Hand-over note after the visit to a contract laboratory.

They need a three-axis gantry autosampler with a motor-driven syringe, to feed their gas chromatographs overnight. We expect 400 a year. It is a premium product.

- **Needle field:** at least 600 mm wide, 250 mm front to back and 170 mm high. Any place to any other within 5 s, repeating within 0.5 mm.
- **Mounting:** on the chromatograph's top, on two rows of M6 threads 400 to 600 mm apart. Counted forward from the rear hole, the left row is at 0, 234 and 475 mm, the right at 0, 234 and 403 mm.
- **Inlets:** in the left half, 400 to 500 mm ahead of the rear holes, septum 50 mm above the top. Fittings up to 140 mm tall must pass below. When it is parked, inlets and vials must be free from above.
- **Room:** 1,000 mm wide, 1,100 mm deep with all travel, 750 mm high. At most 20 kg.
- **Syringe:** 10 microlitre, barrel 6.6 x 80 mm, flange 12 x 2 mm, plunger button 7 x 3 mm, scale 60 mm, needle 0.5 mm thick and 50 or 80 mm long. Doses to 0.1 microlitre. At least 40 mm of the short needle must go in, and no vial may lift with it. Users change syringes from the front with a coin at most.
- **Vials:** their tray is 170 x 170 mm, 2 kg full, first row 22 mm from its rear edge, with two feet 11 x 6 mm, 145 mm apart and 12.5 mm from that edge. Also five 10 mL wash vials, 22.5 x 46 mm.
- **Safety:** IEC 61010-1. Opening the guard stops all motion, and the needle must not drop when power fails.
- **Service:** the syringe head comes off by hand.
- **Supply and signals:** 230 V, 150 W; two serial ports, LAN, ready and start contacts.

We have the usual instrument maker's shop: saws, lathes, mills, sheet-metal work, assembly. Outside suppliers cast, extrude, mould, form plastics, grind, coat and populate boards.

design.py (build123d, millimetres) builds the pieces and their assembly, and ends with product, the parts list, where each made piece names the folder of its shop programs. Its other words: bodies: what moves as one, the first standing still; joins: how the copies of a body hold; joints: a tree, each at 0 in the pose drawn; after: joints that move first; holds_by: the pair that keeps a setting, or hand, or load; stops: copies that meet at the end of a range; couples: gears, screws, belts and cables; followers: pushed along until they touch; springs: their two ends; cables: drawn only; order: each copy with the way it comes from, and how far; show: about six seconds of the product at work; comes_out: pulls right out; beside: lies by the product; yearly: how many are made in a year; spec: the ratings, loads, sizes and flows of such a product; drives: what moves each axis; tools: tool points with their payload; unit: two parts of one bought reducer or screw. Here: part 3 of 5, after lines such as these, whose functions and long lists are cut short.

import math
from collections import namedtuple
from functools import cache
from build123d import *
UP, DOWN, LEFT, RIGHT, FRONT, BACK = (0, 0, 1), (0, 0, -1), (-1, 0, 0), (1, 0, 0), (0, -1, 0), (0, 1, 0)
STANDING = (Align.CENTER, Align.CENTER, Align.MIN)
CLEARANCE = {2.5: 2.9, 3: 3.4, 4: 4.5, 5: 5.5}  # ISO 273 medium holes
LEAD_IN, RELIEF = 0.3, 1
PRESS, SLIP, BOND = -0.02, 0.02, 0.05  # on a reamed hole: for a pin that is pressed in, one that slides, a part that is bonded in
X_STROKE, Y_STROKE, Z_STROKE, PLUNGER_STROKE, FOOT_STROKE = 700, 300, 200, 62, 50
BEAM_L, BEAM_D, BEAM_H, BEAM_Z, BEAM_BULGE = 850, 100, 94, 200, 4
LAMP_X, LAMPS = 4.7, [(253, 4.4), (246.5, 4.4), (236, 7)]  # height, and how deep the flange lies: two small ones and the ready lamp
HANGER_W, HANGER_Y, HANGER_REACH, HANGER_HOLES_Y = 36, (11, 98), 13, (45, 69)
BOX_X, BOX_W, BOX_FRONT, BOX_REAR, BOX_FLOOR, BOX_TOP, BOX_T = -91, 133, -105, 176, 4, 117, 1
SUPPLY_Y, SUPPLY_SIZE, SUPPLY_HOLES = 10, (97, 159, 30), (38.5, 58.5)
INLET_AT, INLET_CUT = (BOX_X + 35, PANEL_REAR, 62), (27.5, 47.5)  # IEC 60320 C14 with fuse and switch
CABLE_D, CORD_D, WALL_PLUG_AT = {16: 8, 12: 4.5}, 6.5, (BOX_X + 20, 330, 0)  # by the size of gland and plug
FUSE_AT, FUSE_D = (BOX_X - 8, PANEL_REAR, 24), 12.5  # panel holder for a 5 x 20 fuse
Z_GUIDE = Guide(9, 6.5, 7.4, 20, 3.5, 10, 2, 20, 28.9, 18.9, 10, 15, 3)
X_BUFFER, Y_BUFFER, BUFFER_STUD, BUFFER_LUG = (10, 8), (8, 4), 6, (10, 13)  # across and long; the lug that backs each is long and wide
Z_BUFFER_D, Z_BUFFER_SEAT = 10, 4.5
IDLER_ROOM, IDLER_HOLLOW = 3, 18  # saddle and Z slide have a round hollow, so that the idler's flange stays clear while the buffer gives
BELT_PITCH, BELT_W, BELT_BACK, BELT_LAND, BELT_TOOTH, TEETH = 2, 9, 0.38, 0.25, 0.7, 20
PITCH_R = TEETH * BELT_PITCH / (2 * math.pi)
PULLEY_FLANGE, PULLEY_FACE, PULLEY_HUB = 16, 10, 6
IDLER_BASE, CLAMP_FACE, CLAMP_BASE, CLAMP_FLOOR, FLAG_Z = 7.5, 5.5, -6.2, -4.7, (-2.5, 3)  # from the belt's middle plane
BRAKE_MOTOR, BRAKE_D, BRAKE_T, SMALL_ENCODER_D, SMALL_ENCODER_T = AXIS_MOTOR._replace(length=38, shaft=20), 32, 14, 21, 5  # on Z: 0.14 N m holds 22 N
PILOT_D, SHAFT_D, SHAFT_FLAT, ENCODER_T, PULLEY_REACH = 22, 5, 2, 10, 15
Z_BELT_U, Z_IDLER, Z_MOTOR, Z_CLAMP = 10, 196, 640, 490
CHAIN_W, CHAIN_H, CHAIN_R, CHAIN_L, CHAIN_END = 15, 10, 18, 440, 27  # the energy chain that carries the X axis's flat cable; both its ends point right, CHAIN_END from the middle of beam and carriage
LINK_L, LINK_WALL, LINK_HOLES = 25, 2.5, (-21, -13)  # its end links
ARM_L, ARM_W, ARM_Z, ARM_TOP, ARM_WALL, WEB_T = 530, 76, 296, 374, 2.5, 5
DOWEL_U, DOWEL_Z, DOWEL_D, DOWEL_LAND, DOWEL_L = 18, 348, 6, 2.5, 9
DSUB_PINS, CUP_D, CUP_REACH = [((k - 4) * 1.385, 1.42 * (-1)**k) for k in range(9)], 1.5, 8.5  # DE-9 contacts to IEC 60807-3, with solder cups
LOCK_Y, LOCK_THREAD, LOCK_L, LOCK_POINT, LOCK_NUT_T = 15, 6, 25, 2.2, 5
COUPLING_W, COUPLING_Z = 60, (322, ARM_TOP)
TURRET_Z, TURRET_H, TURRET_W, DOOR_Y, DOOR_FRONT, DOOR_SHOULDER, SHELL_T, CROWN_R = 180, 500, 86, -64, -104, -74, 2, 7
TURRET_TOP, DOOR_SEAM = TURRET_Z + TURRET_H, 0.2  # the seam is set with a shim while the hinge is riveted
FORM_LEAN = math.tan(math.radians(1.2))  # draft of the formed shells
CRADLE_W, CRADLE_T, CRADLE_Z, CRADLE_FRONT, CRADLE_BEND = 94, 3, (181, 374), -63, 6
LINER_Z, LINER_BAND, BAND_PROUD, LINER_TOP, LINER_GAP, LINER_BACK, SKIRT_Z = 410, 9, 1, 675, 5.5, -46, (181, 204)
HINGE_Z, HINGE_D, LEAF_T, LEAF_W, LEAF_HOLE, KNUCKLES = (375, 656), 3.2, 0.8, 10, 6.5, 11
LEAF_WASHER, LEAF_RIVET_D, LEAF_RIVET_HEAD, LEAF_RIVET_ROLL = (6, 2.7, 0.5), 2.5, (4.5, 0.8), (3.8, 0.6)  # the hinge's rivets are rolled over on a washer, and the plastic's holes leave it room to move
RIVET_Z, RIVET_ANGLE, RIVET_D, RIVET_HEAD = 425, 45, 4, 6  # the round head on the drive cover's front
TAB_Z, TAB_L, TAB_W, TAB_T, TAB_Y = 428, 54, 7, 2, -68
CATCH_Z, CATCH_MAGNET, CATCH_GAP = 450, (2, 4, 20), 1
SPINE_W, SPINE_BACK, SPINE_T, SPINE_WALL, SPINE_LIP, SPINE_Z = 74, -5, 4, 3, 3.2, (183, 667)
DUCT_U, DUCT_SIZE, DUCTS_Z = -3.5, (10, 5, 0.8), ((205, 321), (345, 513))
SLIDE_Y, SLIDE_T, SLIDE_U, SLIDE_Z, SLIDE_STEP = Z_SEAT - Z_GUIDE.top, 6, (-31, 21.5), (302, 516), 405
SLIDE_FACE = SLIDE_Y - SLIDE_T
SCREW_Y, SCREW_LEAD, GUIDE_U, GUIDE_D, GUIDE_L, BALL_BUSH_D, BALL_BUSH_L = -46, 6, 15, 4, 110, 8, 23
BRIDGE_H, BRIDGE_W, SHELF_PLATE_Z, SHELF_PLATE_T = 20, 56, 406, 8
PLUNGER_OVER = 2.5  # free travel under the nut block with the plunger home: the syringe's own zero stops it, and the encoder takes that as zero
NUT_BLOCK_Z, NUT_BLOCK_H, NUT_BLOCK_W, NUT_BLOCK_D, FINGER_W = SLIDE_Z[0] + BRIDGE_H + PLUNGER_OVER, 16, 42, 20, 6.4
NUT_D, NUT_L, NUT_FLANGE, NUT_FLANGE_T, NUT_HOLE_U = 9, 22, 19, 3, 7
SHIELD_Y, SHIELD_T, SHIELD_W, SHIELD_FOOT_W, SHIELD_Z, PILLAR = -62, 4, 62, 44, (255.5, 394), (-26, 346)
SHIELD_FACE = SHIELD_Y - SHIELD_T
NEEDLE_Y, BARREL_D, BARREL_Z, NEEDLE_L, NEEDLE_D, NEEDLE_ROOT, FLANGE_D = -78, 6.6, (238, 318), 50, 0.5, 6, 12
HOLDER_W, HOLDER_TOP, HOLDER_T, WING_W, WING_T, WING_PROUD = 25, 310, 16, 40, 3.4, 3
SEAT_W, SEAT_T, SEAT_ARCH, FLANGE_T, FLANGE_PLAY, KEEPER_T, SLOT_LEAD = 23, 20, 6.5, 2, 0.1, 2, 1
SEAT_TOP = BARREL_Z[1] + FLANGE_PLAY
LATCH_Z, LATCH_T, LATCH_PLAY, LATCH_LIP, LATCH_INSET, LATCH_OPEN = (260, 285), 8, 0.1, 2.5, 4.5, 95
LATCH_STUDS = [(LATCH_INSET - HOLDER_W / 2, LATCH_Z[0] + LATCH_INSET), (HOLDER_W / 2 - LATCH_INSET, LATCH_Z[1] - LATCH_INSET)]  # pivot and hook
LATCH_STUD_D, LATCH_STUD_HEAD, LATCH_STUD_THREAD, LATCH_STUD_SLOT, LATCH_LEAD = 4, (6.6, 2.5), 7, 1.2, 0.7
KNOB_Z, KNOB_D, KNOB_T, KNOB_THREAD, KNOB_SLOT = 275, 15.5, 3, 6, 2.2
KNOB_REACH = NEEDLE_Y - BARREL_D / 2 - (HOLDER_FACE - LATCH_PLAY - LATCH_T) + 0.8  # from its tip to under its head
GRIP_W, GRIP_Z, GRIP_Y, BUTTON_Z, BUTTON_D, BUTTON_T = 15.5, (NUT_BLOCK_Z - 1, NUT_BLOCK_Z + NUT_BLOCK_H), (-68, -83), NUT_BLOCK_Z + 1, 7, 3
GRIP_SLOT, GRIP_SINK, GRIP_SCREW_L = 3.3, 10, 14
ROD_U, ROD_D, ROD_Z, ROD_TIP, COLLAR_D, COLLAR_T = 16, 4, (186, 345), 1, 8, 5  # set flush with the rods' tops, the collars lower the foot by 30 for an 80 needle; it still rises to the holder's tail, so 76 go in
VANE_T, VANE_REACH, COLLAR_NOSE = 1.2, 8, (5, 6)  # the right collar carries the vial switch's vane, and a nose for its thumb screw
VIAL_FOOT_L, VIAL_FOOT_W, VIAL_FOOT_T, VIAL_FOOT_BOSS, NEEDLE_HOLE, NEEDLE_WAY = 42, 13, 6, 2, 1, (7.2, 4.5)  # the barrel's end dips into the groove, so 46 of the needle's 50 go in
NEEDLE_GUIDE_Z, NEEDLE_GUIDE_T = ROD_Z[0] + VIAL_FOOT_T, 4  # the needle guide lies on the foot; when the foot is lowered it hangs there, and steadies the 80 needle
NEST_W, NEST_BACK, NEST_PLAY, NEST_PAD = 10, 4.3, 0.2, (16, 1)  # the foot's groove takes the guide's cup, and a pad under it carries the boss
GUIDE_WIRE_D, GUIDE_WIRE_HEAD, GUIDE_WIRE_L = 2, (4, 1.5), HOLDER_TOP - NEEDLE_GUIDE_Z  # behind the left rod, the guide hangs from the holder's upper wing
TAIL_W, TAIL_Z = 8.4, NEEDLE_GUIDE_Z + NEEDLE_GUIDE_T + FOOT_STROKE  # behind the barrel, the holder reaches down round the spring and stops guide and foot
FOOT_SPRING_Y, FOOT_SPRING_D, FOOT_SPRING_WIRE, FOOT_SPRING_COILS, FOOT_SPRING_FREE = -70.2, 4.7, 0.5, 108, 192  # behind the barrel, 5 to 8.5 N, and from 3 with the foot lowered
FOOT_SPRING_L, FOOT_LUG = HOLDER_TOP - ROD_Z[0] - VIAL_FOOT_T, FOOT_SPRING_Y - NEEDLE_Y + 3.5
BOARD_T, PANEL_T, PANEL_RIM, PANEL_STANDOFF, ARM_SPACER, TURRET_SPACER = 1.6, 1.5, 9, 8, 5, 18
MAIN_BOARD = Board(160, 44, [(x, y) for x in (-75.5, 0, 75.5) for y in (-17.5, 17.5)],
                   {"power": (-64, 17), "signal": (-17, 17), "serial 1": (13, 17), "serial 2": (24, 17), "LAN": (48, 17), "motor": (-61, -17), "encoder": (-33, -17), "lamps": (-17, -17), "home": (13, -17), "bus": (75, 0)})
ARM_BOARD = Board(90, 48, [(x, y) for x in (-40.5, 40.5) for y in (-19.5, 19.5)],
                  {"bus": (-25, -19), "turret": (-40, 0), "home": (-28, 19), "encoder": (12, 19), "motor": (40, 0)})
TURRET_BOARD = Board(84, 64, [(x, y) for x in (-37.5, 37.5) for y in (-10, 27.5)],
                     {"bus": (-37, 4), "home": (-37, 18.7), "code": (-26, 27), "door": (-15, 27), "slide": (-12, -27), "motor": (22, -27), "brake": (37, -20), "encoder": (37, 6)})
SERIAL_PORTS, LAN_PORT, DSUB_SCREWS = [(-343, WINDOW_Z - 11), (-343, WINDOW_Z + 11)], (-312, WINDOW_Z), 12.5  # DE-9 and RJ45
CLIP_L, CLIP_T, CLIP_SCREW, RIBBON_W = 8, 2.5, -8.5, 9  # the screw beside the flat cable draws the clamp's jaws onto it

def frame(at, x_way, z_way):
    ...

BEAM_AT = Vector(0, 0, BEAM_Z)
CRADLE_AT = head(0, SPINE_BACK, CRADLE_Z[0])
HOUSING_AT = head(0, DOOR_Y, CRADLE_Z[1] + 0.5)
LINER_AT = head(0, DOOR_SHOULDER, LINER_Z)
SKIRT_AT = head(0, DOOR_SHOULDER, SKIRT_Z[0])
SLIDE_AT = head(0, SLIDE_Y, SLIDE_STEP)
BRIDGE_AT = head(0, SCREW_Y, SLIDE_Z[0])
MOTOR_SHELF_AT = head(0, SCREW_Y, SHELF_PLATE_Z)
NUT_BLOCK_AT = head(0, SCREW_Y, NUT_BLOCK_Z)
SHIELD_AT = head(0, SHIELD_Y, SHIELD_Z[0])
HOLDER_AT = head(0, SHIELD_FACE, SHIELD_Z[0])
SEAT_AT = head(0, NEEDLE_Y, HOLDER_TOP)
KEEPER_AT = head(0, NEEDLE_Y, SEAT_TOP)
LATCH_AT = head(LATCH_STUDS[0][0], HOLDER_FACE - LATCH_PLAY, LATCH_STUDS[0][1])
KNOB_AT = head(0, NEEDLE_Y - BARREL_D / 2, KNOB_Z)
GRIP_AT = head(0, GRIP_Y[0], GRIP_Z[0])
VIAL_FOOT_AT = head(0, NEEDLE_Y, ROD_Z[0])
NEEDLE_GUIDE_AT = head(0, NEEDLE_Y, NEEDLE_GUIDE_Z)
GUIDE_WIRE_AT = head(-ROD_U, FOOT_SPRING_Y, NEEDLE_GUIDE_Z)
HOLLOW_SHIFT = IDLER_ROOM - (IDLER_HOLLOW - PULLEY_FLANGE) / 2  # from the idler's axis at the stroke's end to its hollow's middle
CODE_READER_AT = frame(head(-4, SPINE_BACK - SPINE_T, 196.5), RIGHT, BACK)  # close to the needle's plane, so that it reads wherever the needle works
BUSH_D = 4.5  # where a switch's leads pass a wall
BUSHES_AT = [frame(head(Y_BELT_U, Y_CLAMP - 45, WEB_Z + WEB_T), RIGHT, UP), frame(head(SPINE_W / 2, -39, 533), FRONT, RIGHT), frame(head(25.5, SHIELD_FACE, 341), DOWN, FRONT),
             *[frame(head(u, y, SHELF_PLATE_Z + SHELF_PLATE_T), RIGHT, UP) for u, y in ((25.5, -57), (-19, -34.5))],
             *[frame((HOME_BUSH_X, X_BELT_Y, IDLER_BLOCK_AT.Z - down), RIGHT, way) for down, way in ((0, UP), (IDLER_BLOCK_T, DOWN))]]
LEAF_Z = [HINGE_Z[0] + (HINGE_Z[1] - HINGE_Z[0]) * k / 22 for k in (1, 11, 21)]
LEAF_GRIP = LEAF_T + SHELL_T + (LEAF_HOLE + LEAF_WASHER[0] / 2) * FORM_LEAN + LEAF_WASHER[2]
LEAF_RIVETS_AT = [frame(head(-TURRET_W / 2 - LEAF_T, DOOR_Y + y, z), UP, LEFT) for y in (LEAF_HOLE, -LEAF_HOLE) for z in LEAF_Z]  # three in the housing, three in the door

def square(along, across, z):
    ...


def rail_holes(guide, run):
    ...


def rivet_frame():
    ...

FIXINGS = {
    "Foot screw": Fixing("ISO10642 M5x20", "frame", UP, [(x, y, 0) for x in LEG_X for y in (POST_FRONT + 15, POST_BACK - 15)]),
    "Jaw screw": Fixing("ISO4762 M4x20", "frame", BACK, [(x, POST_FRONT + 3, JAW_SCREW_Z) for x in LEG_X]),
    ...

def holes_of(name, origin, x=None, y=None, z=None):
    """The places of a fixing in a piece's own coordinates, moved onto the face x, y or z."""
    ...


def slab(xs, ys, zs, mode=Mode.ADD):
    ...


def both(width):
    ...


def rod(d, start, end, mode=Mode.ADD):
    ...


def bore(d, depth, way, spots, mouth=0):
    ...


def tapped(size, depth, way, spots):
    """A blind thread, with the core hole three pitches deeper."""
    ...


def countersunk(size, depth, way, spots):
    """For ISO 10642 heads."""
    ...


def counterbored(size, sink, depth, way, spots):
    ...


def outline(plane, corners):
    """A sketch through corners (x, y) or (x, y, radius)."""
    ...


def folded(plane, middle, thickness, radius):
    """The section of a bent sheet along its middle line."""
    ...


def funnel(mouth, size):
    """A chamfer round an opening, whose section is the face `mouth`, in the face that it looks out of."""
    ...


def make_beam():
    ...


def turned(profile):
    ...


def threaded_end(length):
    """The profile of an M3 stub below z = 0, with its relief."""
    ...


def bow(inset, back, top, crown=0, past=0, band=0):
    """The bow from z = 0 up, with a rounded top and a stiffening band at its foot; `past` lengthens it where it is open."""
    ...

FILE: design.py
@cache
def make_door_tab():
    with BuildPart() as tab:
        with BuildSketch(Plane.XZ):
            with BuildLine():
                ThreePointArc((1, -TAB_L / 2), (TAB_W, 0), (1, TAB_L / 2))
                Polyline((1, TAB_L / 2), (0, TAB_L / 2), (0, -TAB_L / 2), (1, -TAB_L / 2))
            make_face()
        extrude(amount=TAB_T)
    return tab.part


def liner_room(height, closed, past=1):
    return bow(LINER_GAP + SHELL_T, LINER_BACK - DOOR_SHOULDER, height - SHELL_T * closed, (CROWN_R - SHELL_T) * closed, past, BAND_PROUD)


def liner_shell(origin, height, closed, screws):
    with BuildPart() as shell:
        add(bow(LINER_GAP, LINER_BACK - DOOR_SHOULDER, height, CROWN_R * closed, band=BAND_PROUD))
        add(liner_room(height, closed), mode=Mode.SUBTRACT)
        bore(CLEARANCE[3], 2 * SHELL_T, RIGHT, holes_of("Left liner screw", origin)[screws])
        bore(CLEARANCE[3], 2 * SHELL_T, LEFT, holes_of("Right liner screw", origin)[screws])
    return shell.part


@cache
def make_drive_cover():
    shell, rivet = liner_shell(LINER_AT, LINER_TOP - LINER_Z, True, slice(0, 2)), Plane(rivet_frame())
    with BuildPart() as cover:
        add(shell)
        bore(RIVET_D + 0.1, 2 * SHELL_T, -rivet.z_dir, [rivet.origin - LINER_AT])
    return cover.part


@cache
def make_turret_skirt():
    return liner_shell(SKIRT_AT, SKIRT_Z[1] - SKIRT_Z[0], False, slice(2, 4))

def housing_body(inset, past=0):
    """Sides and top are drafted from the door's edge; the lower end is open."""
    half, top, deep = TURRET_W / 2 - inset, TURRET_TOP - HOUSING_AT.Z - inset, SPINE_BACK + SHELL_T - DOOR_Y - inset
    with BuildPart() as body:
        loft([outline(Plane.XZ.offset(-y), [(y * FORM_LEAN - half, -past), (half - y * FORM_LEAN, -past), (half - y * FORM_LEAN, top - y * FORM_LEAN), (y * FORM_LEAN - half, top - y * FORM_LEAN)]) for y in (-past, deep)], ruled=True)
        fillet(body.edges().filter_by(lambda edge: edge.center().Y > 1 and edge.center().Z > 1), CROWN_R - inset)
    return body.part


@cache
def make_turret_housing():
    with BuildPart() as housing:
        add(housing_body(0))
        add(housing_body(SHELL_T, 1), mode=Mode.SUBTRACT)
        bore(CLEARANCE[3], SHELL_T, FRONT, holes_of("Housing screw", HOUSING_AT))
        bore(CLEARANCE[LEAF_RIVET_D], 2 * SHELL_T, RIGHT, [at.position - HOUSING_AT for at in LEAF_RIVETS_AT[:3]])
    return housing.part


@cache
def make_turret_cradle():
    half, front, tall = (CRADLE_W - CRADLE_T) / 2, CRADLE_FRONT - SPINE_BACK, CRADLE_Z[1] - CRADLE_Z[0]
    section = folded(Plane.XY, [(-half, front), (-half, CRADLE_T / 2), (half, CRADLE_T / 2), (half, front)], CRADLE_T, CRADLE_BEND)
    with BuildPart() as cradle:
        extrude(section, tall, dir=UP)
        slab(both(COUPLING_W + 1), (0, CRADLE_T), (COUPLING_Z[0] - CRADLE_Z[0] - 0.5, tall), Mode.SUBTRACT)
        bore(CLEARANCE[5], SPINE_T + CRADLE_T, BACK, [CODE_READER_AT.position - CRADLE_AT])
        bore(CLEARANCE[3], CRADLE_T, FRONT, holes_of("Cradle screw", CRADLE_AT))
    return cradle.part


# Z slide and plunger drive
@cache
def make_z_slide():
    (left, right), low, top, leg = SLIDE_U, SLIDE_Z[0] - SLIDE_STEP, SLIDE_Z[1] - SLIDE_STEP, Z_BELT_U - PULLEY_FLANGE / 2 - 1.5
    face = outline(Plane.XZ, [(left, low, 2), (leg, low, 2), (leg, 0, 3.5), (right, 0, 2), (right, top, 2), (left, top, 2)])
    with BuildPart() as slide:
        extrude(face, SLIDE_T, dir=FRONT)
        bore(IDLER_HOLLOW, SLIDE_T, FRONT, [(Z_BELT_U, 0, Z_IDLER + Z_STROKE + HOLLOW_SHIFT - SLIDE_STEP)])
        counterbored(3, SLIDE_T - 3.5, SLIDE_T, BACK, holes_of("Z block screw", SLIDE_AT, y=-SLIDE_T))
        countersunk(3, SLIDE_T, BACK, holes_of("Z clamp screw", SLIDE_AT))
        for name in ("Bridge screw", "Motor shelf screw"):
            countersunk(3, SLIDE_T, FRONT, holes_of(name, SLIDE_AT))
        for name in ("Pillar screw", "Plunger home screw"):
            bore(3, SLIDE_T, FRONT, holes_of(name, SLIDE_AT, y=0))
        bore(2.5, SLIDE_T, FRONT, holes_of("Slide clip screw", SLIDE_AT, y=0))
    return slide.part


@cache
def make_slide_bridge():
    """It joins slide and shield, and holds the lower ends of the plunger's guide rods."""
    rear, front = SLIDE_FACE - SCREW_Y, SHIELD_Y - SCREW_Y
    with BuildPart() as bridge:
        slab(both(BRIDGE_W), (front, rear), (0, BRIDGE_H))
        sink = BALL_BUSH_L - NUT_BLOCK_H + 0.5
        bore(BALL_BUSH_D + 1, sink, DOWN, [(u, 0, BRIDGE_H) for u in (-GUIDE_U, GUIDE_U)])
        bore(GUIDE_D + 1.5 * PRESS, BRIDGE_H - sink, DOWN, [(u, 0, BRIDGE_H - sink) for u in (-GUIDE_U, GUIDE_U)], mouth=LEAD_IN)
        bore(12.5, BRIDGE_H, DOWN, [(0, 0, BRIDGE_H)])
        tapped(3, 7, FRONT, holes_of("Bridge screw", BRIDGE_AT, y=rear))
        tapped(3, 7, BACK, holes_of("Shield screw", BRIDGE_AT, y=front))
    return bridge.part


@cache
def make_motor_shelf():
    """The leads of the slide's two switches pass through it."""
    (left, right), rear, ear = SLIDE_U, SLIDE_FACE - SCREW_Y, 30
    plan = outline(Plane.XY, [(left, rear), (left, -rear, 3), (ear, -rear, 2), (ear, -6, 2), (right, -6, 5.5), (right, rear)])
    with BuildPart() as shelf:
        extrude(plan, SHELF_PLATE_T, dir=UP)
        bore(BUSH_D, SHELF_PLATE_T, DOWN, [at.position - MOTOR_SHELF_AT for at in BUSHES_AT[3:5]])
        bore(PILOT_D + 0.1, SHELF_PLATE_T, DOWN, [(0, 0, SHELF_PLATE_T)], mouth=LEAD_IN)
        bore(GUIDE_D + SLIP, SHELF_PLATE_T, UP, [(u, 0, 0) for u in (-GUIDE_U, GUIDE_U)], mouth=LEAD_IN)
        counterbored(2.5, SHELF_PLATE_T - 6, SHELF_PLATE_T, UP, holes_of("Plunger motor screw", MOTOR_SHELF_AT, z=0))
        tapped(3, 7, FRONT, holes_of("Motor shelf screw", MOTOR_SHELF_AT, y=rear))
    return shelf.part


@cache
def make_nut_block():
    """It runs on the guide rods in two long ball bushes, so that it cannot rock, and reaches through the shield to the plunger grip."""
    half, deep, finger, tip = NUT_BLOCK_W / 2, NUT_BLOCK_D / 2, FINGER_W / 2, GRIP_Y[0] - 2 - SCREW_Y
    plan = outline(Plane.XY, [(-half, deep, 2), (-half, -deep, 2), (-finger, -deep, 3.5), (-finger, tip), (finger, tip), (finger, -deep, 3.5), (half, -deep, 2), (half, deep, 2)])
    with BuildPart() as block:
        extrude(plan, NUT_BLOCK_H, dir=UP)
        bore(BALL_BUSH_D + BOND, NUT_BLOCK_H, DOWN, [(u, 0, NUT_BLOCK_H) for u in (-GUIDE_U, GUIDE_U)], mouth=LEAD_IN)
        bore(NUT_D + 0.2, NUT_BLOCK_H, DOWN, [(0, 0, NUT_BLOCK_H)], mouth=LEAD_IN)
        tapped(2.5, 8, DOWN, holes_of("Nut screw", NUT_BLOCK_AT, z=NUT_BLOCK_H))
        tapped(3, 8.5, BACK, holes_of("Grip screw", NUT_BLOCK_AT, y=tip))
    return block.part


# Syringe carrier
@cache
def make_shield():
    half, tall, foot_half, slot = SHIELD_W / 2, SHIELD_Z[1] - SHIELD_Z[0], SHIELD_FOOT_W / 2, FINGER_W / 2 + 0.5
    low, waist = NUT_BLOCK_Z - PLUNGER_OVER - 4 - SHIELD_Z[0], 75
    face = outline(Plane.XZ, [(-foot_half, 0, 2), (foot_half, 0, 2), (half, waist, 150), (half, tall, 1), (slot, tall), (slot, low, 3.3), (-slot, low, 3.3), (-slot, tall), (-half, tall, 1), (-half, waist, 150)])
    with BuildPart() as shield:
        extrude(face, SHIELD_T, dir=FRONT)
        countersunk(3, SHIELD_T, BACK, holes_of("Shield screw", SHIELD_AT))
        counterbored(3, 1.5, SHIELD_T, BACK, holes_of("Pillar screw", SHIELD_AT, y=-SHIELD_T))
        countersunk(3, SHIELD_T, FRONT, holes_of("Holder screw", SHIELD_AT))
        bore(3, SHIELD_T, BACK, holes_of("Vial switch screw", SHIELD_AT, y=-SHIELD_T))
        bore(BUSH_D, SHIELD_T, BACK, [BUSHES_AT[2].position - SHIELD_AT])
    return shield.part


@cache
def make_syringe_holder():
    """A groove for the barrel, a bore for the foot's spring that runs on down the tail, and two pairs of wings that guide the foot's rods; the open latch lies on the lower pair."""
    wing, waist, tall = WING_W / 2, HOLDER_W / 2, HOLDER_TOP - SHIELD_Z[0]
    right = [(wing, 0), (wing, WING_T), (waist, WING_T, 2.2), (waist, tall - WING_T, 2.2), (wing, tall - WING_T), (wing, tall)]
    low, groove = TAIL_Z - SHIELD_Z[0], NEEDLE_Y + BARREL_D / 2 - SHIELD_FACE
    face, tail = (outline(Plane.XZ, half + [(-x, *rest) for x, *rest in half[::-1]]) for half in (right, [(TAIL_W / 2, low), (TAIL_W / 2, 0, 3.5), (waist, 0), (waist, WING_T)]))
    with BuildPart() as holder:
        extrude(face, HOLDER_T, dir=FRONT)
        extrude(tail, -groove, dir=FRONT)
        slab(both(WING_W), (0, -HOLDER_T - WING_PROUD), (0, WING_T))
        slab(both(BARREL_D + 0.1), (groove, -HOLDER_T - WING_PROUD), (0, tall), Mode.SUBTRACT)
        bore(ROD_D + 0.15, tall, UP, [(u, NEEDLE_Y - SHIELD_FACE, 0) for u in (-ROD_U, ROD_U)])
        bore(GUIDE_WIRE_D + 0.4, tall - low, UP, [(-ROD_U, FOOT_SPRING_Y - SHIELD_FACE, low)])
        bore(FOOT_SPRING_D + 0.5, tall - low, UP, [(0, FOOT_SPRING_Y - SHIELD_FACE, low)])
        tapped(3, 9, FRONT, holes_of("Holder screw", HOLDER_AT, y=0))
        tapped(3, LATCH_STUD_THREAD + 1, BACK, [(u, -HOLDER_T, z - SHIELD_Z[0]) for u, z in LATCH_STUDS])
        tapped(3, 7, DOWN, holes_of("Seat screw", HOLDER_AT, z=tall))
    return holder.part


def seat_plan(slot):
    """The flange seat from above, with a slot round the needle's axis that opens to the front."""
    half, rear = SEAT_W / 2, SHIELD_FACE - NEEDLE_Y
    front = rear - SEAT_T
    with BuildSketch() as plan:
        Polygon((-half, rear), (-half, front + 2), (2 - half, front), (half - 2, front), (half, front + 2), (half, rear), align=None)
        with Locations((0, -SEAT_T / 2)):
            SlotCenterToCenter(SEAT_T, slot, rotation=90, mode=Mode.SUBTRACT)
    return plan.sketch


def flange_mouth():
    """The way of the syringe's flange through the seat's front."""
    with BuildSketch(Plane.XZ.offset(NEEDLE_Y - SHIELD_FACE + SEAT_T)) as mouth:
        with Locations((0, BARREL_Z[1] - FLANGE_T - HOLDER_TOP)):
            RectangleRounded(FLANGE_D + 0.4, 2 * FLANGE_T, 0.3, align=(Align.CENTER, Align.MIN))
    return mouth.sketch.face()


@cache
def make_flange_seat():
    """The syringe's flange slides in from the front, under the keeper."""
    tall = SEAT_TOP - HOLDER_TOP
    with BuildPart() as seat:
        extrude(seat_plan(BARREL_D + 0.2), tall - FLANGE_T - FLANGE_PLAY, dir=UP)
        extrude(seat_plan(FLANGE_D + 0.4), tall, dir=UP)
        bore(2 * SEAT_ARCH, 7, BACK, [(0, SHIELD_FACE - NEEDLE_Y - SEAT_T, -1.5)])
        funnel(flange_mouth(), SLOT_LEAD)
        bore(CLEARANCE[3], tall, DOWN, holes_of("Seat screw", SEAT_AT, z=tall))
    return seat.part


@cache
def make_flange_keeper():
    """It takes the needle's thrust, and holds the barrel while the plunger draws."""
    with BuildPart() as keeper:
        extrude(seat_plan(4), KEEPER_T, dir=UP)
        front = SHIELD_FACE - NEEDLE_Y - SEAT_T
        extrude(outline(Plane.YZ, [(front, 0), (front + SLOT_LEAD, 0), (front, SLOT_LEAD)]), SEAT_W / 2, both=True, mode=Mode.SUBTRACT)
        countersunk(3, KEEPER_T, DOWN, holes_of("Seat screw", KEEPER_AT))
    return keeper.part


@cache
def make_latch_plate():
    """It swings on one stud and hooks under the head of the other, whose chamfer leads it in."""
    near, far, hook = -LATCH_INSET, HOLDER_W - LATCH_INSET, Vector(LATCH_STUDS[1]) - LATCH_STUDS[0]
    top = LATCH_Z[1] - LATCH_STUDS[0][1]
    face = outline(Plane.XZ, [(near, near, LATCH_INSET), (far, near, 1), (far, top, 1), (near, top, 1)])
    with BuildLine() as swing:
        CenterArc((0, 0), hook.length, Vector(RIGHT).get_angle(hook) - 0.2 - LATCH_OPEN, LATCH_OPEN)
    with BuildPart() as plate:
        extrude(face, LATCH_T, dir=FRONT)
        for width, floor in ((LATCH_STUD_D + 0.2, 0), (LATCH_STUD_HEAD[0] + 0.4, LATCH_LIP)):
            with BuildSketch(Plane.XZ.offset(floor)):
                SlotArc(swing.edge(), width)
                Circle(width / 2 - 0.05)
            extrude(amount=LATCH_T, dir=FRONT, mode=Mode.SUBTRACT)
        bore(KNOB_THREAD, LATCH_T, FRONT, [(KNOB_AT.X - LATCH_AT.X, 0, KNOB_Z - LATCH_AT.Z)])
    return plate.part


def latch_stud_profile():
    r, shoulder, rim, tall = LATCH_STUD_D / 2, LATCH_PLAY + LATCH_LIP, LATCH_STUD_HEAD[0] / 2, LATCH_STUD_HEAD[1]
    return [*threaded_end(LATCH_STUD_THREAD), (r, 0), (r, shoulder), (rim - LATCH_LEAD, shoulder), (rim, shoulder + LATCH_LEAD), (rim, shoulder + tall - 0.3), (rim - 0.3, shoulder + tall), (0, shoulder + tall)]


@cache
def make_latch_stud():
    top = latch_stud_profile()[-1][1]
    with BuildPart() as stud:
        add(turned(latch_stud_profile()))
        slab(both(LATCH_STUD_HEAD[0]), both(LATCH_STUD_SLOT), (top - 1, top), Mode.SUBTRACT)
    return stud.part


def knob_profile():
    r, top = KNOB_THREAD / 2, KNOB_REACH + KNOB_T
    return [(0, 0), (r - 0.7, 0), (r, 0.7), (r, KNOB_REACH - 1.6), (r - 0.7, KNOB_REACH - 1.6), (r - 0.7, KNOB_REACH), (KNOB_D / 2, KNOB_REACH), (KNOB_D / 2, top - 0.5), (KNOB_D / 2 - 0.5, top), (0, top)]


@cache
def make_latch_knob():
    """Its tip presses the barrel into the holder's groove."""
    with BuildPart() as knob:
        add(turned(knob_profile()))
        slab(both(KNOB_D), both(KNOB_SLOT), (KNOB_REACH + KNOB_T - 1.5, KNOB_REACH + KNOB_T), Mode.SUBTRACT)
    return knob.part


def button_mouth():
    """The way of the plunger's button through the grip's front."""
    with BuildSketch(Plane.XZ.offset(GRIP_Y[0] - GRIP_Y[1])) as mouth:
        with Locations((0, BUTTON_Z + GRIP_SLOT / 2 - GRIP_Z[0])):
            SlotCenterToCenter(BUTTON_D, GRIP_SLOT)
    return mouth.sketch.face()


@cache
def make_plunger_grip():
    """The plunger's button lies in the T-slot, and the thumb screw clamps it to the slot's floor."""
    deep, tall, floor = GRIP_Y[0] - GRIP_Y[1], GRIP_Z[1] - GRIP_Z[0], BUTTON_Z - GRIP_Z[0]
    with BuildPart() as grip:
        slab(both(GRIP_W), (-deep, 0), (0, tall))
        fillet(grip.edges().filter_by(Axis.Y), 2)
        slab(both(FINGER_W + 0.05), (-2, 0), (0, tall), Mode.SUBTRACT)
        extrude(button_mouth(), deep, dir=BACK, mode=Mode.SUBTRACT)
        slab(both(GRIP_SLOT), (-deep, 0), (0, floor), Mode.SUBTRACT)
        funnel(button_mouth(), SLOT_LEAD)
        counterbored(3, GRIP_SINK, deep, BACK, holes_of("Grip screw", GRIP_AT, y=-deep))
        bore(3, tall - floor, DOWN, [(0, NEEDLE_Y - GRIP_Y[0], tall)])
    return grip.part


@cache
def make_vial_foot():
    """It holds the vial down, and its cone leads the needle to the septum; the needle guide nests in its groove."""
    end, side, nest = VIAL_FOOT_L / 2, VIAL_FOOT_W / 2, NEST_W / 2
    right = [(end, -side, 2.5), (end, side, 2.5), (4, side, 3.2), (4, FOOT_LUG, 1.5)]
    groove = outline(Plane.XY, [(-nest, -side), (nest, -side), (nest, NEST_BACK, 2.2), (-nest, NEST_BACK, 2.2)])
    with BuildPart() as foot_bar:
        extrude(outline(Plane.XY, right + [(-x, *rest) for x, *rest in right[::-1]]), VIAL_FOOT_T, dir=UP)
        rod(VIAL_FOOT_W - 1, -VIAL_FOOT_BOSS, 0)
        slab(both(NEST_PAD[0]), (-side, NEST_BACK + NEST_PAD[1]), (-NEST_PAD[1], 0))
        extrude(groove, VIAL_FOOT_T, dir=UP, mode=Mode.SUBTRACT)
        bore(3 + PRESS, VIAL_FOOT_T, DOWN, holes_of("Spring pin", VIAL_FOOT_AT, z=VIAL_FOOT_T), mouth=LEAD_IN)
        bore(NEEDLE_HOLE, VIAL_FOOT_BOSS, DOWN, [(0, 0, 0)], mouth=1.3)
        bore(ROD_D + SLIP, VIAL_FOOT_T, DOWN, [(u, 0, VIAL_FOOT_T) for u in (-ROD_U, ROD_U)], mouth=LEAD_IN)
        bore(3, VIAL_FOOT_W / 2, BACK, holes_of("Foot set screw", VIAL_FOOT_AT, y=-VIAL_FOOT_W / 2))
    return foot_bar.part


@cache
def make_needle_guide():
    """It slides on the foot's rods. The barrel's end dips into its cup, whose groove lets a new syringe's needle in; the spring passes through the notch."""
    side, cup, low = VIAL_FOOT_W / 2, NEST_W - 2 * NEST_PLAY, NEST_PLAY - VIAL_FOOT_T
    with BuildPart() as guide:
        slab(both(VIAL_FOOT_L), (-side, FOOT_LUG), (0, NEEDLE_GUIDE_T))
        fillet(guide.edges().filter_by(Axis.Z), 2.5)
        slab(both(cup), (-side, 2.5), (low, 0))
        with BuildSketch(Plane.XY.offset(-NEEDLE_WAY[1])):
            with Locations((0, -side)):
                SlotCenterToCenter(VIAL_FOOT_W, NEEDLE_WAY[0], rotation=90)
            with Locations((0, FOOT_SPRING_Y - NEEDLE_Y + side)):
                SlotCenterToCenter(VIAL_FOOT_W, FOOT_SPRING_D + 0.8, rotation=90)
        extrude(amount=NEEDLE_WAY[1] + NEEDLE_GUIDE_T, mode=Mode.SUBTRACT)
        bore(NEEDLE_HOLE, -low - NEEDLE_WAY[1], DOWN, [(0, 0, -NEEDLE_WAY[1])], mouth=1)
        bore(ROD_D + 0.2, NEEDLE_GUIDE_T, UP, [(u, 0, 0) for u in (-ROD_U, ROD_U)])
        bore(GUIDE_WIRE_D + BOND, NEEDLE_GUIDE_T, DOWN, [GUIDE_WIRE_AT - NEEDLE_GUIDE_AT + (0, 0, NEEDLE_GUIDE_T)], mouth=0.6)
    return guide.part


@cache
def make_guide_wire():
    """It is bonded into the needle guide while its head lies on the holder and the guide on the foot."""
    with BuildPart() as wire:
        rod(GUIDE_WIRE_D, 0, GUIDE_WIRE_L)
        rod(GUIDE_WIRE_HEAD[0], GUIDE_WIRE_L, GUIDE_WIRE_L + GUIDE_WIRE_HEAD[1])
    return wire.part


@cache
def make_foot_rod():
    with BuildPart() as bar:
        rod(ROD_D, 0, ROD_Z[1] - ROD_Z[0])
        chamfer(bar.edges().sort_by(Axis.Z)[-1], ROD_TIP)
    return bar.part


@cache
def make_flag_collar():
    fin, nose, reach = VANE_T / 2, COLLAR_NOSE[0] / 2, COLLAR_NOSE[1]
    with BuildSketch() as plan:
        Circle(COLLAR_D / 2)
        Polygon((-nose, -reach), (nose, -reach), (COLLAR_D / 2, 0), (-COLLAR_D / 2, 0), align=None)
        make_hull()
        Polygon((-fin, 0), (fin, 0), (fin, VANE_REACH), (-fin, VANE_REACH), align=None)
        fillet(plan.vertices().group_by(Axis.Y)[-2], 2.2)
    with BuildPart() as collar:
        extrude(plan.sketch, COLLAR_T, dir=UP)
        bore(ROD_D + SLIP, COLLAR_T, DOWN, [(0, 0, COLLAR_T)], mouth=LEAD_IN)
        bore(2.5, reach, BACK, [(0, -reach, COLLAR_T / 2)])
    return collar.part


def tube(outside, inside, length):
    with BuildPart() as sleeve:
        rod(outside, 0, length)
        rod(inside, 0, length, Mode.SUBTRACT)
    return sleeve.part


@cache
def make_foot_spring():
    return tube(FOOT_SPRING_D, FOOT_SPRING_D - 2 * FOOT_SPRING_WIRE, FOOT_SPRING_L)


# Boards
def bare_board(board):
    with BuildPart() as laminate:
        slab(both(board.length), both(board.width), (0, BOARD_T))
        bore(3.2, BOARD_T, UP, [(x, y, 0) for x, y in board.holes])
    return laminate.part


@cache
def make_main_board():
    return bare_board(MAIN_BOARD)


@cache
def make_arm_board():
    return bare_board(ARM_BOARD)


@cache
def make_turret_board():
    return bare_board(TURRET_BOARD)


# Bought parts, to their catalogue sizes
@cache
def make_standard(name):
    """A standard part by its designation; a screw bears on z = 0 and points to -z."""
    kind, size = name.split()
    d, length = ([float(value) for value in size.lstrip("M").split("x")] + [0])[:2]
    with BuildPart() as part:
        if kind in ("ISO4762", "ISO7380", "ISO10642", "ISO4026"):
            head_d, head_h, key = {"ISO4762": {2.5: (4.5, 2.5, 2), 3: (5.5, 3, 2.5), 4: (7, 4, 3), 5: (8.5, 5, 4)}, "ISO7380": {2.5: (4.7, 1.35, 1.5), 3: (5.7, 1.65, 2), 4: (7.6, 2.2, 2.5)},
                                   "ISO10642": {3: (6.72, 0, 2), 4: (8.96, 0, 2.5), 5: (11.2, 0, 3)}, "ISO4026": {2.5: (2.5, 0, 1.3), 3: (3, 0, 1.5)}}[kind][d]
            r, rim = d / 2, head_d / 2
            crown = {"ISO4762": [(r, 0), (rim, 0), (rim, head_h, 0.3)], "ISO7380": [(r, 0), (rim, 0), (rim, head_h * 0.45, head_h * 0.3), (key * 0.7, head_h)], "ISO10642": [(r, r - rim), (rim, 0)], "ISO4026": [(r, 0)]}[kind]
            revolve(outline(Plane.XZ, [(0, -length), (r * 0.8, -length), (r, r * 0.2 - length), *crown, (0, head_h)]), Axis.Z)
            with BuildSketch(Plane.XY.offset(head_h)):
                RegularPolygon(key / 2, 6, major_radius=False)
            extrude(amount=-0.4 * d, mode=Mode.SUBTRACT)
        elif kind == "ISO4032":
            add(hexagon_nut(d, *{2.5: (5, 2), 3: (5.5, 2.4), 4: (7, 3.2)}[d]))
        elif kind in ("ISO2338", "STUD", "MAGNET"):
            rod(d, 0, length)
        elif kind == "FOOT":
            rod(d, -length, 0)
        else:
            for outside, low, top in {"STANDOFF": [(4.2, 0, length)], "CLINCH": [(4.2, -0.9, 0), (6.3, 0, 1.5)]}[kind]:
                rod(outside, low, top)
            rod(d, -10, 10, Mode.SUBTRACT)
    return part.part


@cache
def hexagon_nut(thread, flats, height):
    with BuildPart() as nut:
        with BuildSketch():
            RegularPolygon(flats / 2, 6, major_radius=False)
            Circle(thread / 2, mode=Mode.SUBTRACT)
        extrude(amount=height)
    return nut.part


def rail_bar(guide, length, play):
    w, n, h = guide.width / 2 + play, guide.waist / 2 + play, guide.height
    right = [(w, 0), (w, h * 0.45), (n, h * 0.58), (n, h * 0.68), (w, h * 0.8), (w, h + play)]
    with BuildPart() as bar:
        extrude(outline(Plane.YZ, right + [(-y, z) for y, z in right[::-1]]), length / 2, both=True)
    return bar.part


@cache
def make_rail(guide, run):
    with BuildPart() as rail:
        add(rail_bar(guide, int(run), 0))
        spots = [(x, 0, guide.height) for x, _, _ in rail_holes(guide, run)]
        bore(3.5, guide.height, DOWN, spots)
        bore(6, guide.sink, DOWN, spots)
    return rail.part


@cache
def make_rail_block(guide):
    with BuildPart() as block:
        slab(both(guide.steel_l), both(guide.block_w), (guide.gap, guide.top))
        slab(both(guide.block_l), both(guide.block_w - 0.8), (guide.gap, guide.top - 0.5))
        add(rail_bar(guide, guide.block_l, 0.04), mode=Mode.SUBTRACT)
        bore(3, guide.deep, DOWN, square(guide.along, guide.across, guide.top))
    return block.part


@cache
def make_stud_buffer(d, length):
    with BuildPart() as buffer:
        rod(d, 0, length)
        rod(3, -BUFFER_STUD, 0)
    return buffer.part


@cache
def make_z_buffer():
    tall = Z_GUIDE.top - 1
    with BuildPart() as buffer:
        rod(Z_BUFFER_D, 0, tall)
        counterbored(3, tall - Z_BUFFER_SEAT, tall, DOWN, [(0, 0, tall)])
    return buffer.part


def motor_slice(motor, top, low):
    with BuildPart() as block:
        slab(both(motor.side), both(motor.side), (low, top))
        chamfer(block.edges().filter_by(Axis.Z), motor.corner)
    return block.part


@cache
def make_motor_caps(motor):
    with BuildPart() as caps:
        add(motor_slice(motor, 0, -motor.front))
        add(motor_slice(motor, motor.rear - motor.length, -motor.length))
        rod(PILOT_D, 0, 2)
        rod(SHAFT_D + 0.1, -motor.length, 2, Mode.SUBTRACT)
        bore(motor.thread, motor.deep, DOWN, square(motor.holes, motor.holes, 0))
        slab((0, motor.side / 2 + 4), both(12), (1 - motor.length, 6 - motor.length))  # keyed socket of the windings
        rod(SHAFT_D + 0.1, -motor.length, 2, Mode.SUBTRACT)
    return caps.part


@cache
def make_motor_stator(motor):
    with BuildPart() as stator:
        add(motor_slice(motor, -motor.front, motor.rear - motor.length))
        rod(motor.side * 0.55, -motor.length, 0, Mode.SUBTRACT)
    return stator.part


@cache
def make_motor_rotor(motor, flat):
    with BuildPart() as rotor:
        rod(SHAFT_D, -motor.length - (BRAKE_T - 0.5 if motor == BRAKE_MOTOR else 6), motor.shaft)
        chamfer(rotor.edges().sort_by(Axis.Z)[-1], 0.4)
        rod(motor.side * 0.55 - 0.4, -motor.front - 0.05, motor.rear - motor.length + 0.05)
        if flat:
            slab((SHAFT_FLAT, SHAFT_D), both(SHAFT_D), (4, motor.shaft), Mode.SUBTRACT)
    return rotor.part


@cache
def make_motor_encoder(motor):
    with BuildPart() as encoder:
        rod(motor.side * 0.75, -motor.length, -motor.length - ENCODER_T)
        slab((0, motor.side / 2 + 2), both(14), (-motor.length - 2, -motor.length - ENCODER_T))
        rod(SHAFT_D + 0.2, -motor.length, -motor.length - 7, Mode.SUBTRACT)
    return encoder.part


@cache
def make_motor_brake():
    """Springs close it, and its coil opens it."""
    rear = -BRAKE_MOTOR.length
    with BuildPart() as brake:
        rod(BRAKE_D, rear, rear - BRAKE_T)
        slab((0, BRAKE_D / 2 + 3), both(7), (rear - 4, rear - 10))
        rod(SHAFT_D + 0.2, rear, rear - BRAKE_T, Mode.SUBTRACT)
    return brake.part


@cache
def make_small_encoder():
    rear = -BRAKE_MOTOR.length - BRAKE_T
    with BuildPart() as encoder:
        rod(SMALL_ENCODER_D, rear, rear - SMALL_ENCODER_T)
        slab((0, BRAKE_D / 2), both(10), (rear, rear - SMALL_ENCODER_T))
    return encoder.part


@cache
def make_lead_nut():
    with BuildPart() as nut:
        rod(NUT_D, NUT_FLANGE_T - NUT_L, 0)
        rod(NUT_FLANGE, 0, NUT_FLANGE_T)
        rod(SHAFT_D + 0.1, -NUT_L, NUT_L, Mode.SUBTRACT)
        bore(CLEARANCE[2.5], NUT_FLANGE_T, UP, [(u, 0, 0) for u in (-NUT_HOLE_U, NUT_HOLE_U)])
    return nut.part


@cache
def toothed_wheel():
    """Twenty GT2 grooves between two flanges, about the belt's middle plane."""
    with BuildPart() as wheel:
        with BuildSketch(Plane.XY.offset(-PULLEY_FACE / 2)):
            Circle(PITCH_R - BELT_LAND - 0.01)
            with PolarLocations(PITCH_R - BELT_LAND, TEETH):
                RectangleRounded(1.5, 1.25, 0.3, mode=Mode.SUBTRACT)
        extrude(amount=PULLEY_FACE)
        for side in (-1, 1):
            rod(PULLEY_FLANGE, side * PULLEY_FACE / 2, side * (PULLEY_FACE / 2 + 1))
    return wheel.part


SET_SCREW_Z = -PULLEY_FACE / 2 - 1 - PULLEY_HUB / 2


@cache
def make_pulley():
    with BuildPart() as pulley:
        add(toothed_wheel())
        rod(PULLEY_FLANGE, -PULLEY_FACE / 2, -PULLEY_FACE / 2 - 1 - PULLEY_HUB)
        rod(SHAFT_D + 0.02, -20, 20, Mode.SUBTRACT)
        bore(3, PULLEY_FLANGE, RIGHT, [(0, 0, SET_SCREW_Z)])
    return pulley.part


@cache
def make_idler_wheel():
    with BuildPart() as wheel:
        add(toothed_wheel())
        rod(7.1, -IDLER_BASE, IDLER_BASE, Mode.SUBTRACT)
        rod(9.1, -3.05, 3.05, Mode.SUBTRACT)
    return wheel.part


@cache
def make_idler_sleeve():
    with BuildPart() as sleeve:
        rod(7, -IDLER_BASE, IDLER_BASE)
        rod(9, -3, 3)
        rod(4.1, -IDLER_BASE, IDLER_BASE, Mode.SUBTRACT)
    return sleeve.part


@cache
def make_belt(span):
    """A belt round wheels at x = 0 and x = span. Its two cut ends meet in the clamp; it is drawn closed"""
    turn = TEETH * BELT_PITCH / 2

    def spot(s, inward):
        side, s = divmod(s % (2 * (span + turn)), span + turn)
        r, angle = PITCH_R - inward, max(s - span, 0) / PITCH_R
        x, y = min(s, span) + r * math.sin(angle), r * math.cos(angle)
        return (span - x, -y, -BELT_W / 2) if side else (x, y, -BELT_W / 2)

    tooth = [(-0.6, BELT_LAND - 0.02), (-0.35, BELT_LAND + BELT_TOOTH), (0.35, BELT_LAND + BELT_TOOTH), (0.6, BELT_LAND - 0.02)]
    teeth = Wire.make_polygon([spot(s + along, inward) for s in range(0, int(2 * (span + turn)), BELT_PITCH) for along, inward in tooth])
    with BuildSketch(Plane.XY.offset(-BELT_W / 2)) as back:
        with Locations((span / 2, 0)):
            SlotCenterToCenter(span, 2 * (PITCH_R + BELT_BACK))
    with BuildPart() as belt:
        extrude(Face(back.sketch.face().outer_wire(), [teeth]), BELT_W, dir=UP, clean=False)
    return belt.part


@cache
def make_home_switch():
    with BuildPart() as switch:
        slab((0, 14), both(9), (0, 3))
        slab((0, 6), both(9), (0, 10))
        slab((0, 6), both(3.4), (3, 10), Mode.SUBTRACT)
        bore(3.2, 3, UP, [(10.5, 0, 0)])
    return switch.part


@cache
def make_flat_sensor():
    with BuildPart() as sensor:
        slab((-3.5, 11), both(7), (0, 3))
        bore(3.2, 3, UP, [(0, 0, 0)])
    return sensor.part


@cache
def make_vial_switch():
    """A low fork with its beam at x = 9, z = 6."""
    with BuildPart() as switch:
        slab((-3.5, 11), both(8), (0, 1.5))
        slab((7, 11), both(8), (0, 7.5))
        slab((7, 11), both(3), (3, 7.5), Mode.SUBTRACT)
        bore(3.2, 1.5, UP, [(0, 0, 0)])
    return switch.part


@cache
def make_code_reader():
    """A threaded Hall probe; its tip passes 3 mm in front of the hangers' magnets."""
    with BuildPart() as probe:
        add(hexagon_nut(4, 7, 3).moved(Pos(Z=-3)))
        rod(5, -3, HANGER_Y[0] - 3 - CODE_READER_AT.position.Y)
    return probe.part


@cache
def make_lead_bush():
    with BuildPart() as bush:
        rod(BUSH_D + 0.1, -WEB_T, 0)
        rod(BUSH_D + 1.5, 0, 0.8)
        rod(3, -WEB_T, 1, Mode.SUBTRACT)
    return bush.part


@cache
def make_toothed_washer():
    with BuildPart() as washer:
        with BuildSketch():
            Circle(4)
            Circle(2.15, mode=Mode.SUBTRACT)
            with PolarLocations(4, 11):
                Rectangle(2, 0.6, mode=Mode.SUBTRACT)
        extrude(amount=0.5)
    return washer.part


@cache
def make_hinge_leaf(side):
    """The fixed (1) or the door's (-1) leaf of a piano hinge about the z axis; the fixed one has the pin."""
    length = HINGE_Z[1] - HINGE_Z[0]
    step = length / KNUCKLES
    with BuildPart() as leaf:
        slab((HINGE_D / 2 - LEAF_T, HINGE_D / 2), (0, side * LEAF_W), (0, length))
        rod(HINGE_D, 0, length)
        for k in range(side > 0, KNUCKLES, 2):
            rod(HINGE_D + 0.2, k * step - 0.05, (k + 1) * step + 0.05, Mode.SUBTRACT)
        rod(HINGE_D - 2 * LEAF_T - 0.05 * side, 0, length, Mode.ADD if side > 0 else Mode.SUBTRACT)
        bore(LEAF_RIVET_D + 0.1, HINGE_D, RIGHT, [(0, side * LEAF_HOLE, z - HINGE_Z[0]) for z in LEAF_Z])
    return leaf.part

@cache
def make_leaf_rivet():
    """A semi-tubular rivet as set; its head bears on z = 0."""
    r, (head_d, head_h), (roll_d, roll_h), hollow = LEAF_RIVET_D / 2, LEAF_RIVET_HEAD, LEAF_RIVET_ROLL, 0.35 * LEAF_RIVET_D
    end = -LEAF_GRIP - roll_h
    return turned([(0, 0.5 - LEAF_GRIP), (hollow, 0.1 - LEAF_GRIP), (hollow, end, 0.4), (roll_d / 2, end, 0.4), (roll_d / 2, -LEAF_GRIP), (r, -LEAF_GRIP), (r, 0),
                   (head_d / 2, 0), (head_d / 2, head_h / 4), (head_d / 4, head_h, 2), (0, head_h)])


@cache
def make_syringe_barrel():
    with BuildPart() as barrel:
        rod(BARREL_D, 0, BARREL_Z[1] - BARREL_Z[0])
        rod(FLANGE_D, BARREL_Z[1] - BARREL_Z[0] - FLANGE_T, BARREL_Z[1] - BARREL_Z[0])
        rod(NEEDLE_D + 0.05, 0, BARREL_Z[1] - BARREL_Z[0], Mode.SUBTRACT)
    return barrel.part


@cache
def make_syringe_needle():
    with BuildPart() as needle:
        rod(NEEDLE_D, -NEEDLE_L, NEEDLE_ROOT)
        rod(0.15, -NEEDLE_L, NEEDLE_ROOT, Mode.SUBTRACT)
    return needle.part


@cache
def make_syringe_plunger():
    with BuildPart() as plunger:
        rod(NEEDLE_D, NEEDLE_ROOT, BUTTON_Z - BARREL_Z[0])
        rod(BUTTON_D, BUTTON_Z - BARREL_Z[0], BUTTON_Z + BUTTON_T - BARREL_Z[0])
    return plunger.part


@cache
def make_guide_rod():
    with BuildPart() as bar:
        rod(GUIDE_D, 0, GUIDE_L)
        chamfer(bar.edges().filter_by(GeomType.CIRCLE), LEAD_IN)
    return bar.part


@cache
def make_sleeve(outside, inside, length):
    return tube(outside, inside, length)


def knurled(d, low, top):
    with BuildPart() as disc:
        with BuildSketch(Plane.XY.offset(low)):
            Circle(d / 2)
            with PolarLocations(d / 2 + 0.1, round(1.8 * d)):
                Circle(0.5, mode=Mode.SUBTRACT)
        extrude(amount=top - low)
    return disc.part


@cache
def make_thumb_screw(thread, length, point, collar, head_d, head_h):
    with BuildPart() as screw:
        rod(thread, -length, 0)
        chamfer(screw.edges().sort_by(Axis.Z)[0], point)
        rod(2 * thread, 0, collar)
        add(knurled(head_d, collar, collar + head_h))
    return screw.part


@cache
def make_lock_nut():
    with BuildPart() as nut:
        add(knurled(20, 0, LOCK_NUT_T))
        rod(LOCK_THREAD, 0, LOCK_NUT_T, Mode.SUBTRACT)
    return nut.part


@cache
def make_locating_pin(diamond):
    """A long taper and a short land, so that it cannot bind; the diamond pin bears only above and below."""
    r = DOWEL_D / 2
    with BuildPart() as pin:
        add(turned([(0, SPINE_BACK), (r - LEAD_IN, SPINE_BACK), (r, SPINE_BACK + LEAD_IN), (r, DOWEL_LAND), (r / 2, DOWEL_L), (0, DOWEL_L)]))
        for side in (-1, 1) if diamond else ():
            flats = outline(Plane.XY, [(side * x, y) for x, y in ((0.8, -r), (r - 0.5, 0), (0.8, r), (DOWEL_D, r), (DOWEL_D, -r))])
            extrude(flats, DOWEL_L, dir=UP, mode=Mode.SUBTRACT)
    return pin.part


@cache
def make_rod_collar():
    with BuildPart() as collar:
        add(tube(COLLAR_D, ROD_D + SLIP, COLLAR_T))
        bore(2.5, COLLAR_D, FRONT, [(0, 0, COLLAR_T / 2)])
    return collar.part


@cache
def make_catch_magnet():
    with BuildPart() as magnet:
        Box(*CATCH_MAGNET)
    return magnet.part


@cache
def make_cable_clip():
    with BuildPart() as clip:
        slab(both(CLIP_L), (CLIP_SCREW - 3, RIBBON_W / 2 + 1), (0, CLIP_T))
        slab(both(CLIP_L), both(RIBBON_W + 0.2), [CLIP_T / 2 + z for z in both(0.95)], Mode.SUBTRACT)
        bore(CLEARANCE[2.5], CLIP_T, UP, [(0, CLIP_SCREW, 0)])
    return clip.part


@cache
def make_chain_link():
    """An end link of the energy chain, whose pivot is at x = 0."""
    with BuildPart() as link:
        slab((-LINK_L, 0), both(CHAIN_W), (0, CHAIN_H))
        slab((-LINK_L, 0), both(CHAIN_W - 2 * LINK_WALL + 0.5), (LINK_WALL, CHAIN_H), Mode.SUBTRACT)
        countersunk(3, LINK_WALL, DOWN, [(x, 0, LINK_WALL) for x in LINK_HOLES])
    return link.part


@cache
def make_duct(length):
    wide, tall, wall = DUCT_SIZE
    with BuildPart() as duct:
        slab(both(wide), (0, -tall), (0, length))
        slab(both(wide - 2 * wall), (-wall, wall - tall), (0, length), Mode.SUBTRACT)
    return duct.part


@cache
def make_push_rivet():
    with BuildPart() as rivet:
        add(turned([(0, -5), (RIVET_D / 2 - 0.5, -5), (RIVET_D / 2 + 0.4, -SHELL_T - 0.2), (RIVET_D / 2, -SHELL_T - 0.2), (RIVET_D / 2, 0), (RIVET_HEAD / 2, 0), (RIVET_HEAD / 2, 1.2, 0.8), (0, 1.2)]))
    return rivet.part


@cache
def make_fuse_holder():
    with BuildPart() as holder:
        rod(FUSE_D + 3, 0, 3)
        rod(FUSE_D - 1.5, 3, 10)
        slab(both(FUSE_D), both(1.2), (8.5, 10), Mode.SUBTRACT)
        rod(FUSE_D, -10, 0)
        rod(FUSE_D - 3.5, -24, -10)
        with Locations((-3, 0, -27), (3, 0, -27)):
            Box(0.5, 4.8, 6)
    return holder.part


def d_shell(inset):
    return outline(Plane.XY.offset(1), [(x - math.copysign(inset, x), y - math.copysign(inset, y), 2.4 - inset) for x, y in ((-7.9, -4.6), (7.9, -4.6), (9.3, 4.6), (-9.3, 4.6))])


def d_sub(inset, hole):
    """A DE-9 whose flange bears on z = 0."""
    with BuildPart() as connector:
        slab(both(31), both(12.5), (0, 1))
        fillet(connector.edges().filter_by(Axis.Z), 1.5)
        with BuildSketch():
            RectangleRounded(18, 10, 2.5)
        extrude(amount=-4)
        with BuildSketch():
            with Locations(*DSUB_PINS):
                Circle(CUP_D / 2)
        extrude(amount=-CUP_REACH)
        extrude(d_shell(inset), 6, dir=UP)
        bore(hole, 1, UP, [(x, 0, 0) for x in (-DSUB_SCREWS, DSUB_SCREWS)])
    return connector.part


@cache
def make_turret_plug():
    with BuildPart() as plug:
        add(d_sub(0, 3.2))
        extrude(d_shell(0.4), 6, dir=UP, mode=Mode.SUBTRACT)
    return plug.part


@cache
def make_turret_socket():
    return d_sub(0.5, 3.2)


@cache
def make_gc_plug():
    with BuildPart() as plug:
        Cone(3.5, 6.5, 12, align=STANDING)
        rod(13, 12, 36)
        rod(9.5, 36, 44)
        rod(8.7, 37, 44, Mode.SUBTRACT)
    return plug.part


@cache
def make_slot_nut():
    with BuildPart() as nut:
        slab(both(17), both(10.6), (0, 5))
        slab(both(17), both(5.9), (-0.9, 0))
        rod(5, -1, 5, Mode.SUBTRACT)
    return nut.part


@cache
def make_lamp(d):
    """A leaded LED, its flange on z = 0."""
    with BuildPart() as lamp:
        rod(d, 1, {3: 5.2, 5: 8.6}[d])
        fillet(lamp.edges().sort_by(Axis.Z)[-1], d * 0.48)
        rod(d + 0.8, 0, 1)
        slab(both(3), both(0.5), (-4, 0))
    return lamp.part


@cache
def make_box_lamp():
    with BuildPart() as lamp:
        rod(7.5, 0, 3.5)
        fillet(lamp.edges().sort_by(Axis.Z)[-1], 3)
        rod(6, -14, 0)
    return lamp.part


@cache
def make_supply():
    wide, long, tall = SUPPLY_SIZE
    with BuildPart() as supply:
        slab(both(wide), both(long), (0, tall))
        slab(both(wide), (long / 2 - 17, long / 2), (8, tall), Mode.SUBTRACT)
        slab(both(68), (long / 2 - 15, long / 2 - 2), (8, 20))
        with Locations((0, long / 2 - 8, 20)), GridLocations(9.5, 1, 7, 1):
            Box(8, 11, 6, mode=Mode.SUBTRACT)
        with Locations((0, -8, tall)), GridLocations(8, 1, 10, 1):
            Box(3, 120, 2, mode=Mode.SUBTRACT)
        bore(3, 3, UP, square(2 * SUPPLY_HOLES[0], 2 * SUPPLY_HOLES[1], 0))
    return supply.part


def snap_in(flange, body, deep, panel):
    """A panel part whose flange bears on z = 0, with a barb on each side behind the panel."""
    with BuildPart() as part:
        slab(both(flange[0]), both(flange[1]), (0, flange[2]))
        slab(both(body[0] - 0.2), both(body[1] - 0.2), (-deep, 0))
        reach = body[0] / 2 + 0.5
        extrude(outline(Plane.XZ, [(-reach, -panel), (-reach + 0.6, -panel - 5), (reach - 0.6, -panel - 5), (reach, -panel)]), 4, both=True)
    return part.part


@cache
def make_mains_inlet():
    with BuildPart() as inlet:
        add(snap_in((31, 51.5, 3), INLET_CUT, 24, BOX_T))
        extrude(outline(Plane.XY.offset(3), [(-12, -22), (12, -22), (12, -11), (7, -6), (-7, -6), (-12, -11)]), 17, dir=DOWN, mode=Mode.SUBTRACT)
        with Locations((-7, -16, -8), (7, -16, -8), (0, -12, -8)):
            Box(2, 4, 14)
        slab(both(22), (-3, 4), (3, 3.8))
        extrude(outline(Plane.XZ.offset(-14), [(-10, 3), (10, 3), (10, 6.5), (-10, 4)]), 6, both=True)
        with Locations((-7, 14, -28), (7, 14, -28), (0, -12, -28)):
            Box(0.8, 4.8, 8)
    return inlet.part


@cache
def make_cord_connector():
    """The C13 end of the mains cord, in the inlet's coordinates."""
    with BuildPart() as connector:
        extrude(outline(Plane.XY.offset(3), [(-11.8, -21.8), (11.8, -21.8), (11.8, -11.1), (6.9, -6.2), (-6.9, -6.2), (-11.8, -11.1)]), 16.5, dir=DOWN)
        extrude(outline(Plane.XY.offset(3), [(-14, -24, 3), (14, -24, 3), (14, -4, 3), (-14, -4, 3)]), 26, dir=UP)
        with Locations((0, -14, 29)):
            Cone(6, 4.5, 14, align=STANDING)
        with Locations((-7, -16, -8), (7, -16, -8), (0, -12, -8)):
            Box(1.98, 4.2, 15, mode=Mode.SUBTRACT)
    return connector.part


@cache
def make_wall_plug():
    with BuildPart() as plug:
        rod(36, -20, 0)
        with Locations((0, 0, -20)):
            Cone(6, 14, 26, align=(Align.CENTER, Align.CENTER, Align.MAX))
        with GridLocations(19, 1, 2, 1):
            Cylinder(2.4, 19, align=STANDING)
    return plug.part


@cache
def make_lan_port():
    with BuildPart() as port:
        add(snap_in((18, 20, 1.5), (14.9, 16.4), 20, PANEL_T))
        slab(both(11.8), (-4, 4), (-12, 1.5), Mode.SUBTRACT)
        slab(both(5), (-6.5, 0), (-12, 1.5), Mode.SUBTRACT)
    return port.part


@cache
def make_serial_port():
    with BuildPart() as port:
        slab(both(31), both(12.5), (-4, 0))
        slab(both(18), both(10), (-10, 0))
        extrude(outline(Plane.XY, [(-7.5, -4.2, 2), (7.5, -4.2, 2), (8.9, 4.2, 2), (-8.9, 4.2, 2)]), 6, dir=UP)
        bore(1.1, 4, DOWN, [(x, y, 6) for x, y in DSUB_PINS])
        bore(3, 4, DOWN, [(side * DSUB_SCREWS, 0, 0) for side in (-1, 1)])
    return port.part


@cache
def make_round_socket(size):
    with BuildPart() as socket:
        rod(size + 3, -2.5, 0)
        rod(size - 1, -10, 0)
        rod(size, 0, 11.5)
        rod(size - 2.8, 3, 11.5, Mode.SUBTRACT)
    return socket.part


@cache
def make_round_plug(size):
    with BuildPart() as plug:
        rod(size + 2.5, 5, 15)
        rod(size - 2, 15, 36)
        rod(size, 5, 11.5, Mode.SUBTRACT)
        rod(size - 2.9, 3, 12)
    return plug.part


@cache
def make_gland(size):
    with BuildPart() as gland:
        add(hexagon_nut(CABLE_D[size], size + 3, 4))
        rod(size, -8, 6)
        rod(size + 3, 6, 22)
        fillet(gland.edges().sort_by(Axis.Z)[-1], 3.5)
        rod(CABLE_D[size], -8, 22, Mode.SUBTRACT)
    return gland.part


@cache
def make_earth_tag():
    with BuildPart() as tag:
        rod(8, 0, 1)
        slab(both(4), (0, 8), (0, 1))
        slab(both(4), (8, 18), (0, 4))
        rod(4.3, 0, 1, Mode.SUBTRACT)
    return tag.part


def fixings(name):
    fixing = FIXINGS[name]
    return [Plane(spot, z_dir=-Vector(fixing.way)).location * make_standard(fixing.part) for spot in fixing.spots]


def port_frame(x, z, y=BEAM_D):
    return frame((x, y, z), LEFT, BACK)


def lamp_frame(z, depth):
    return frame((BEAM_L / 2 + LAMP_X, depth, z), UP, FRONT)


if __name__ == "__main__":
    assembly = Compound(children=[
        Pos(BEAM_AT) * make_beam(),  # Beam-1
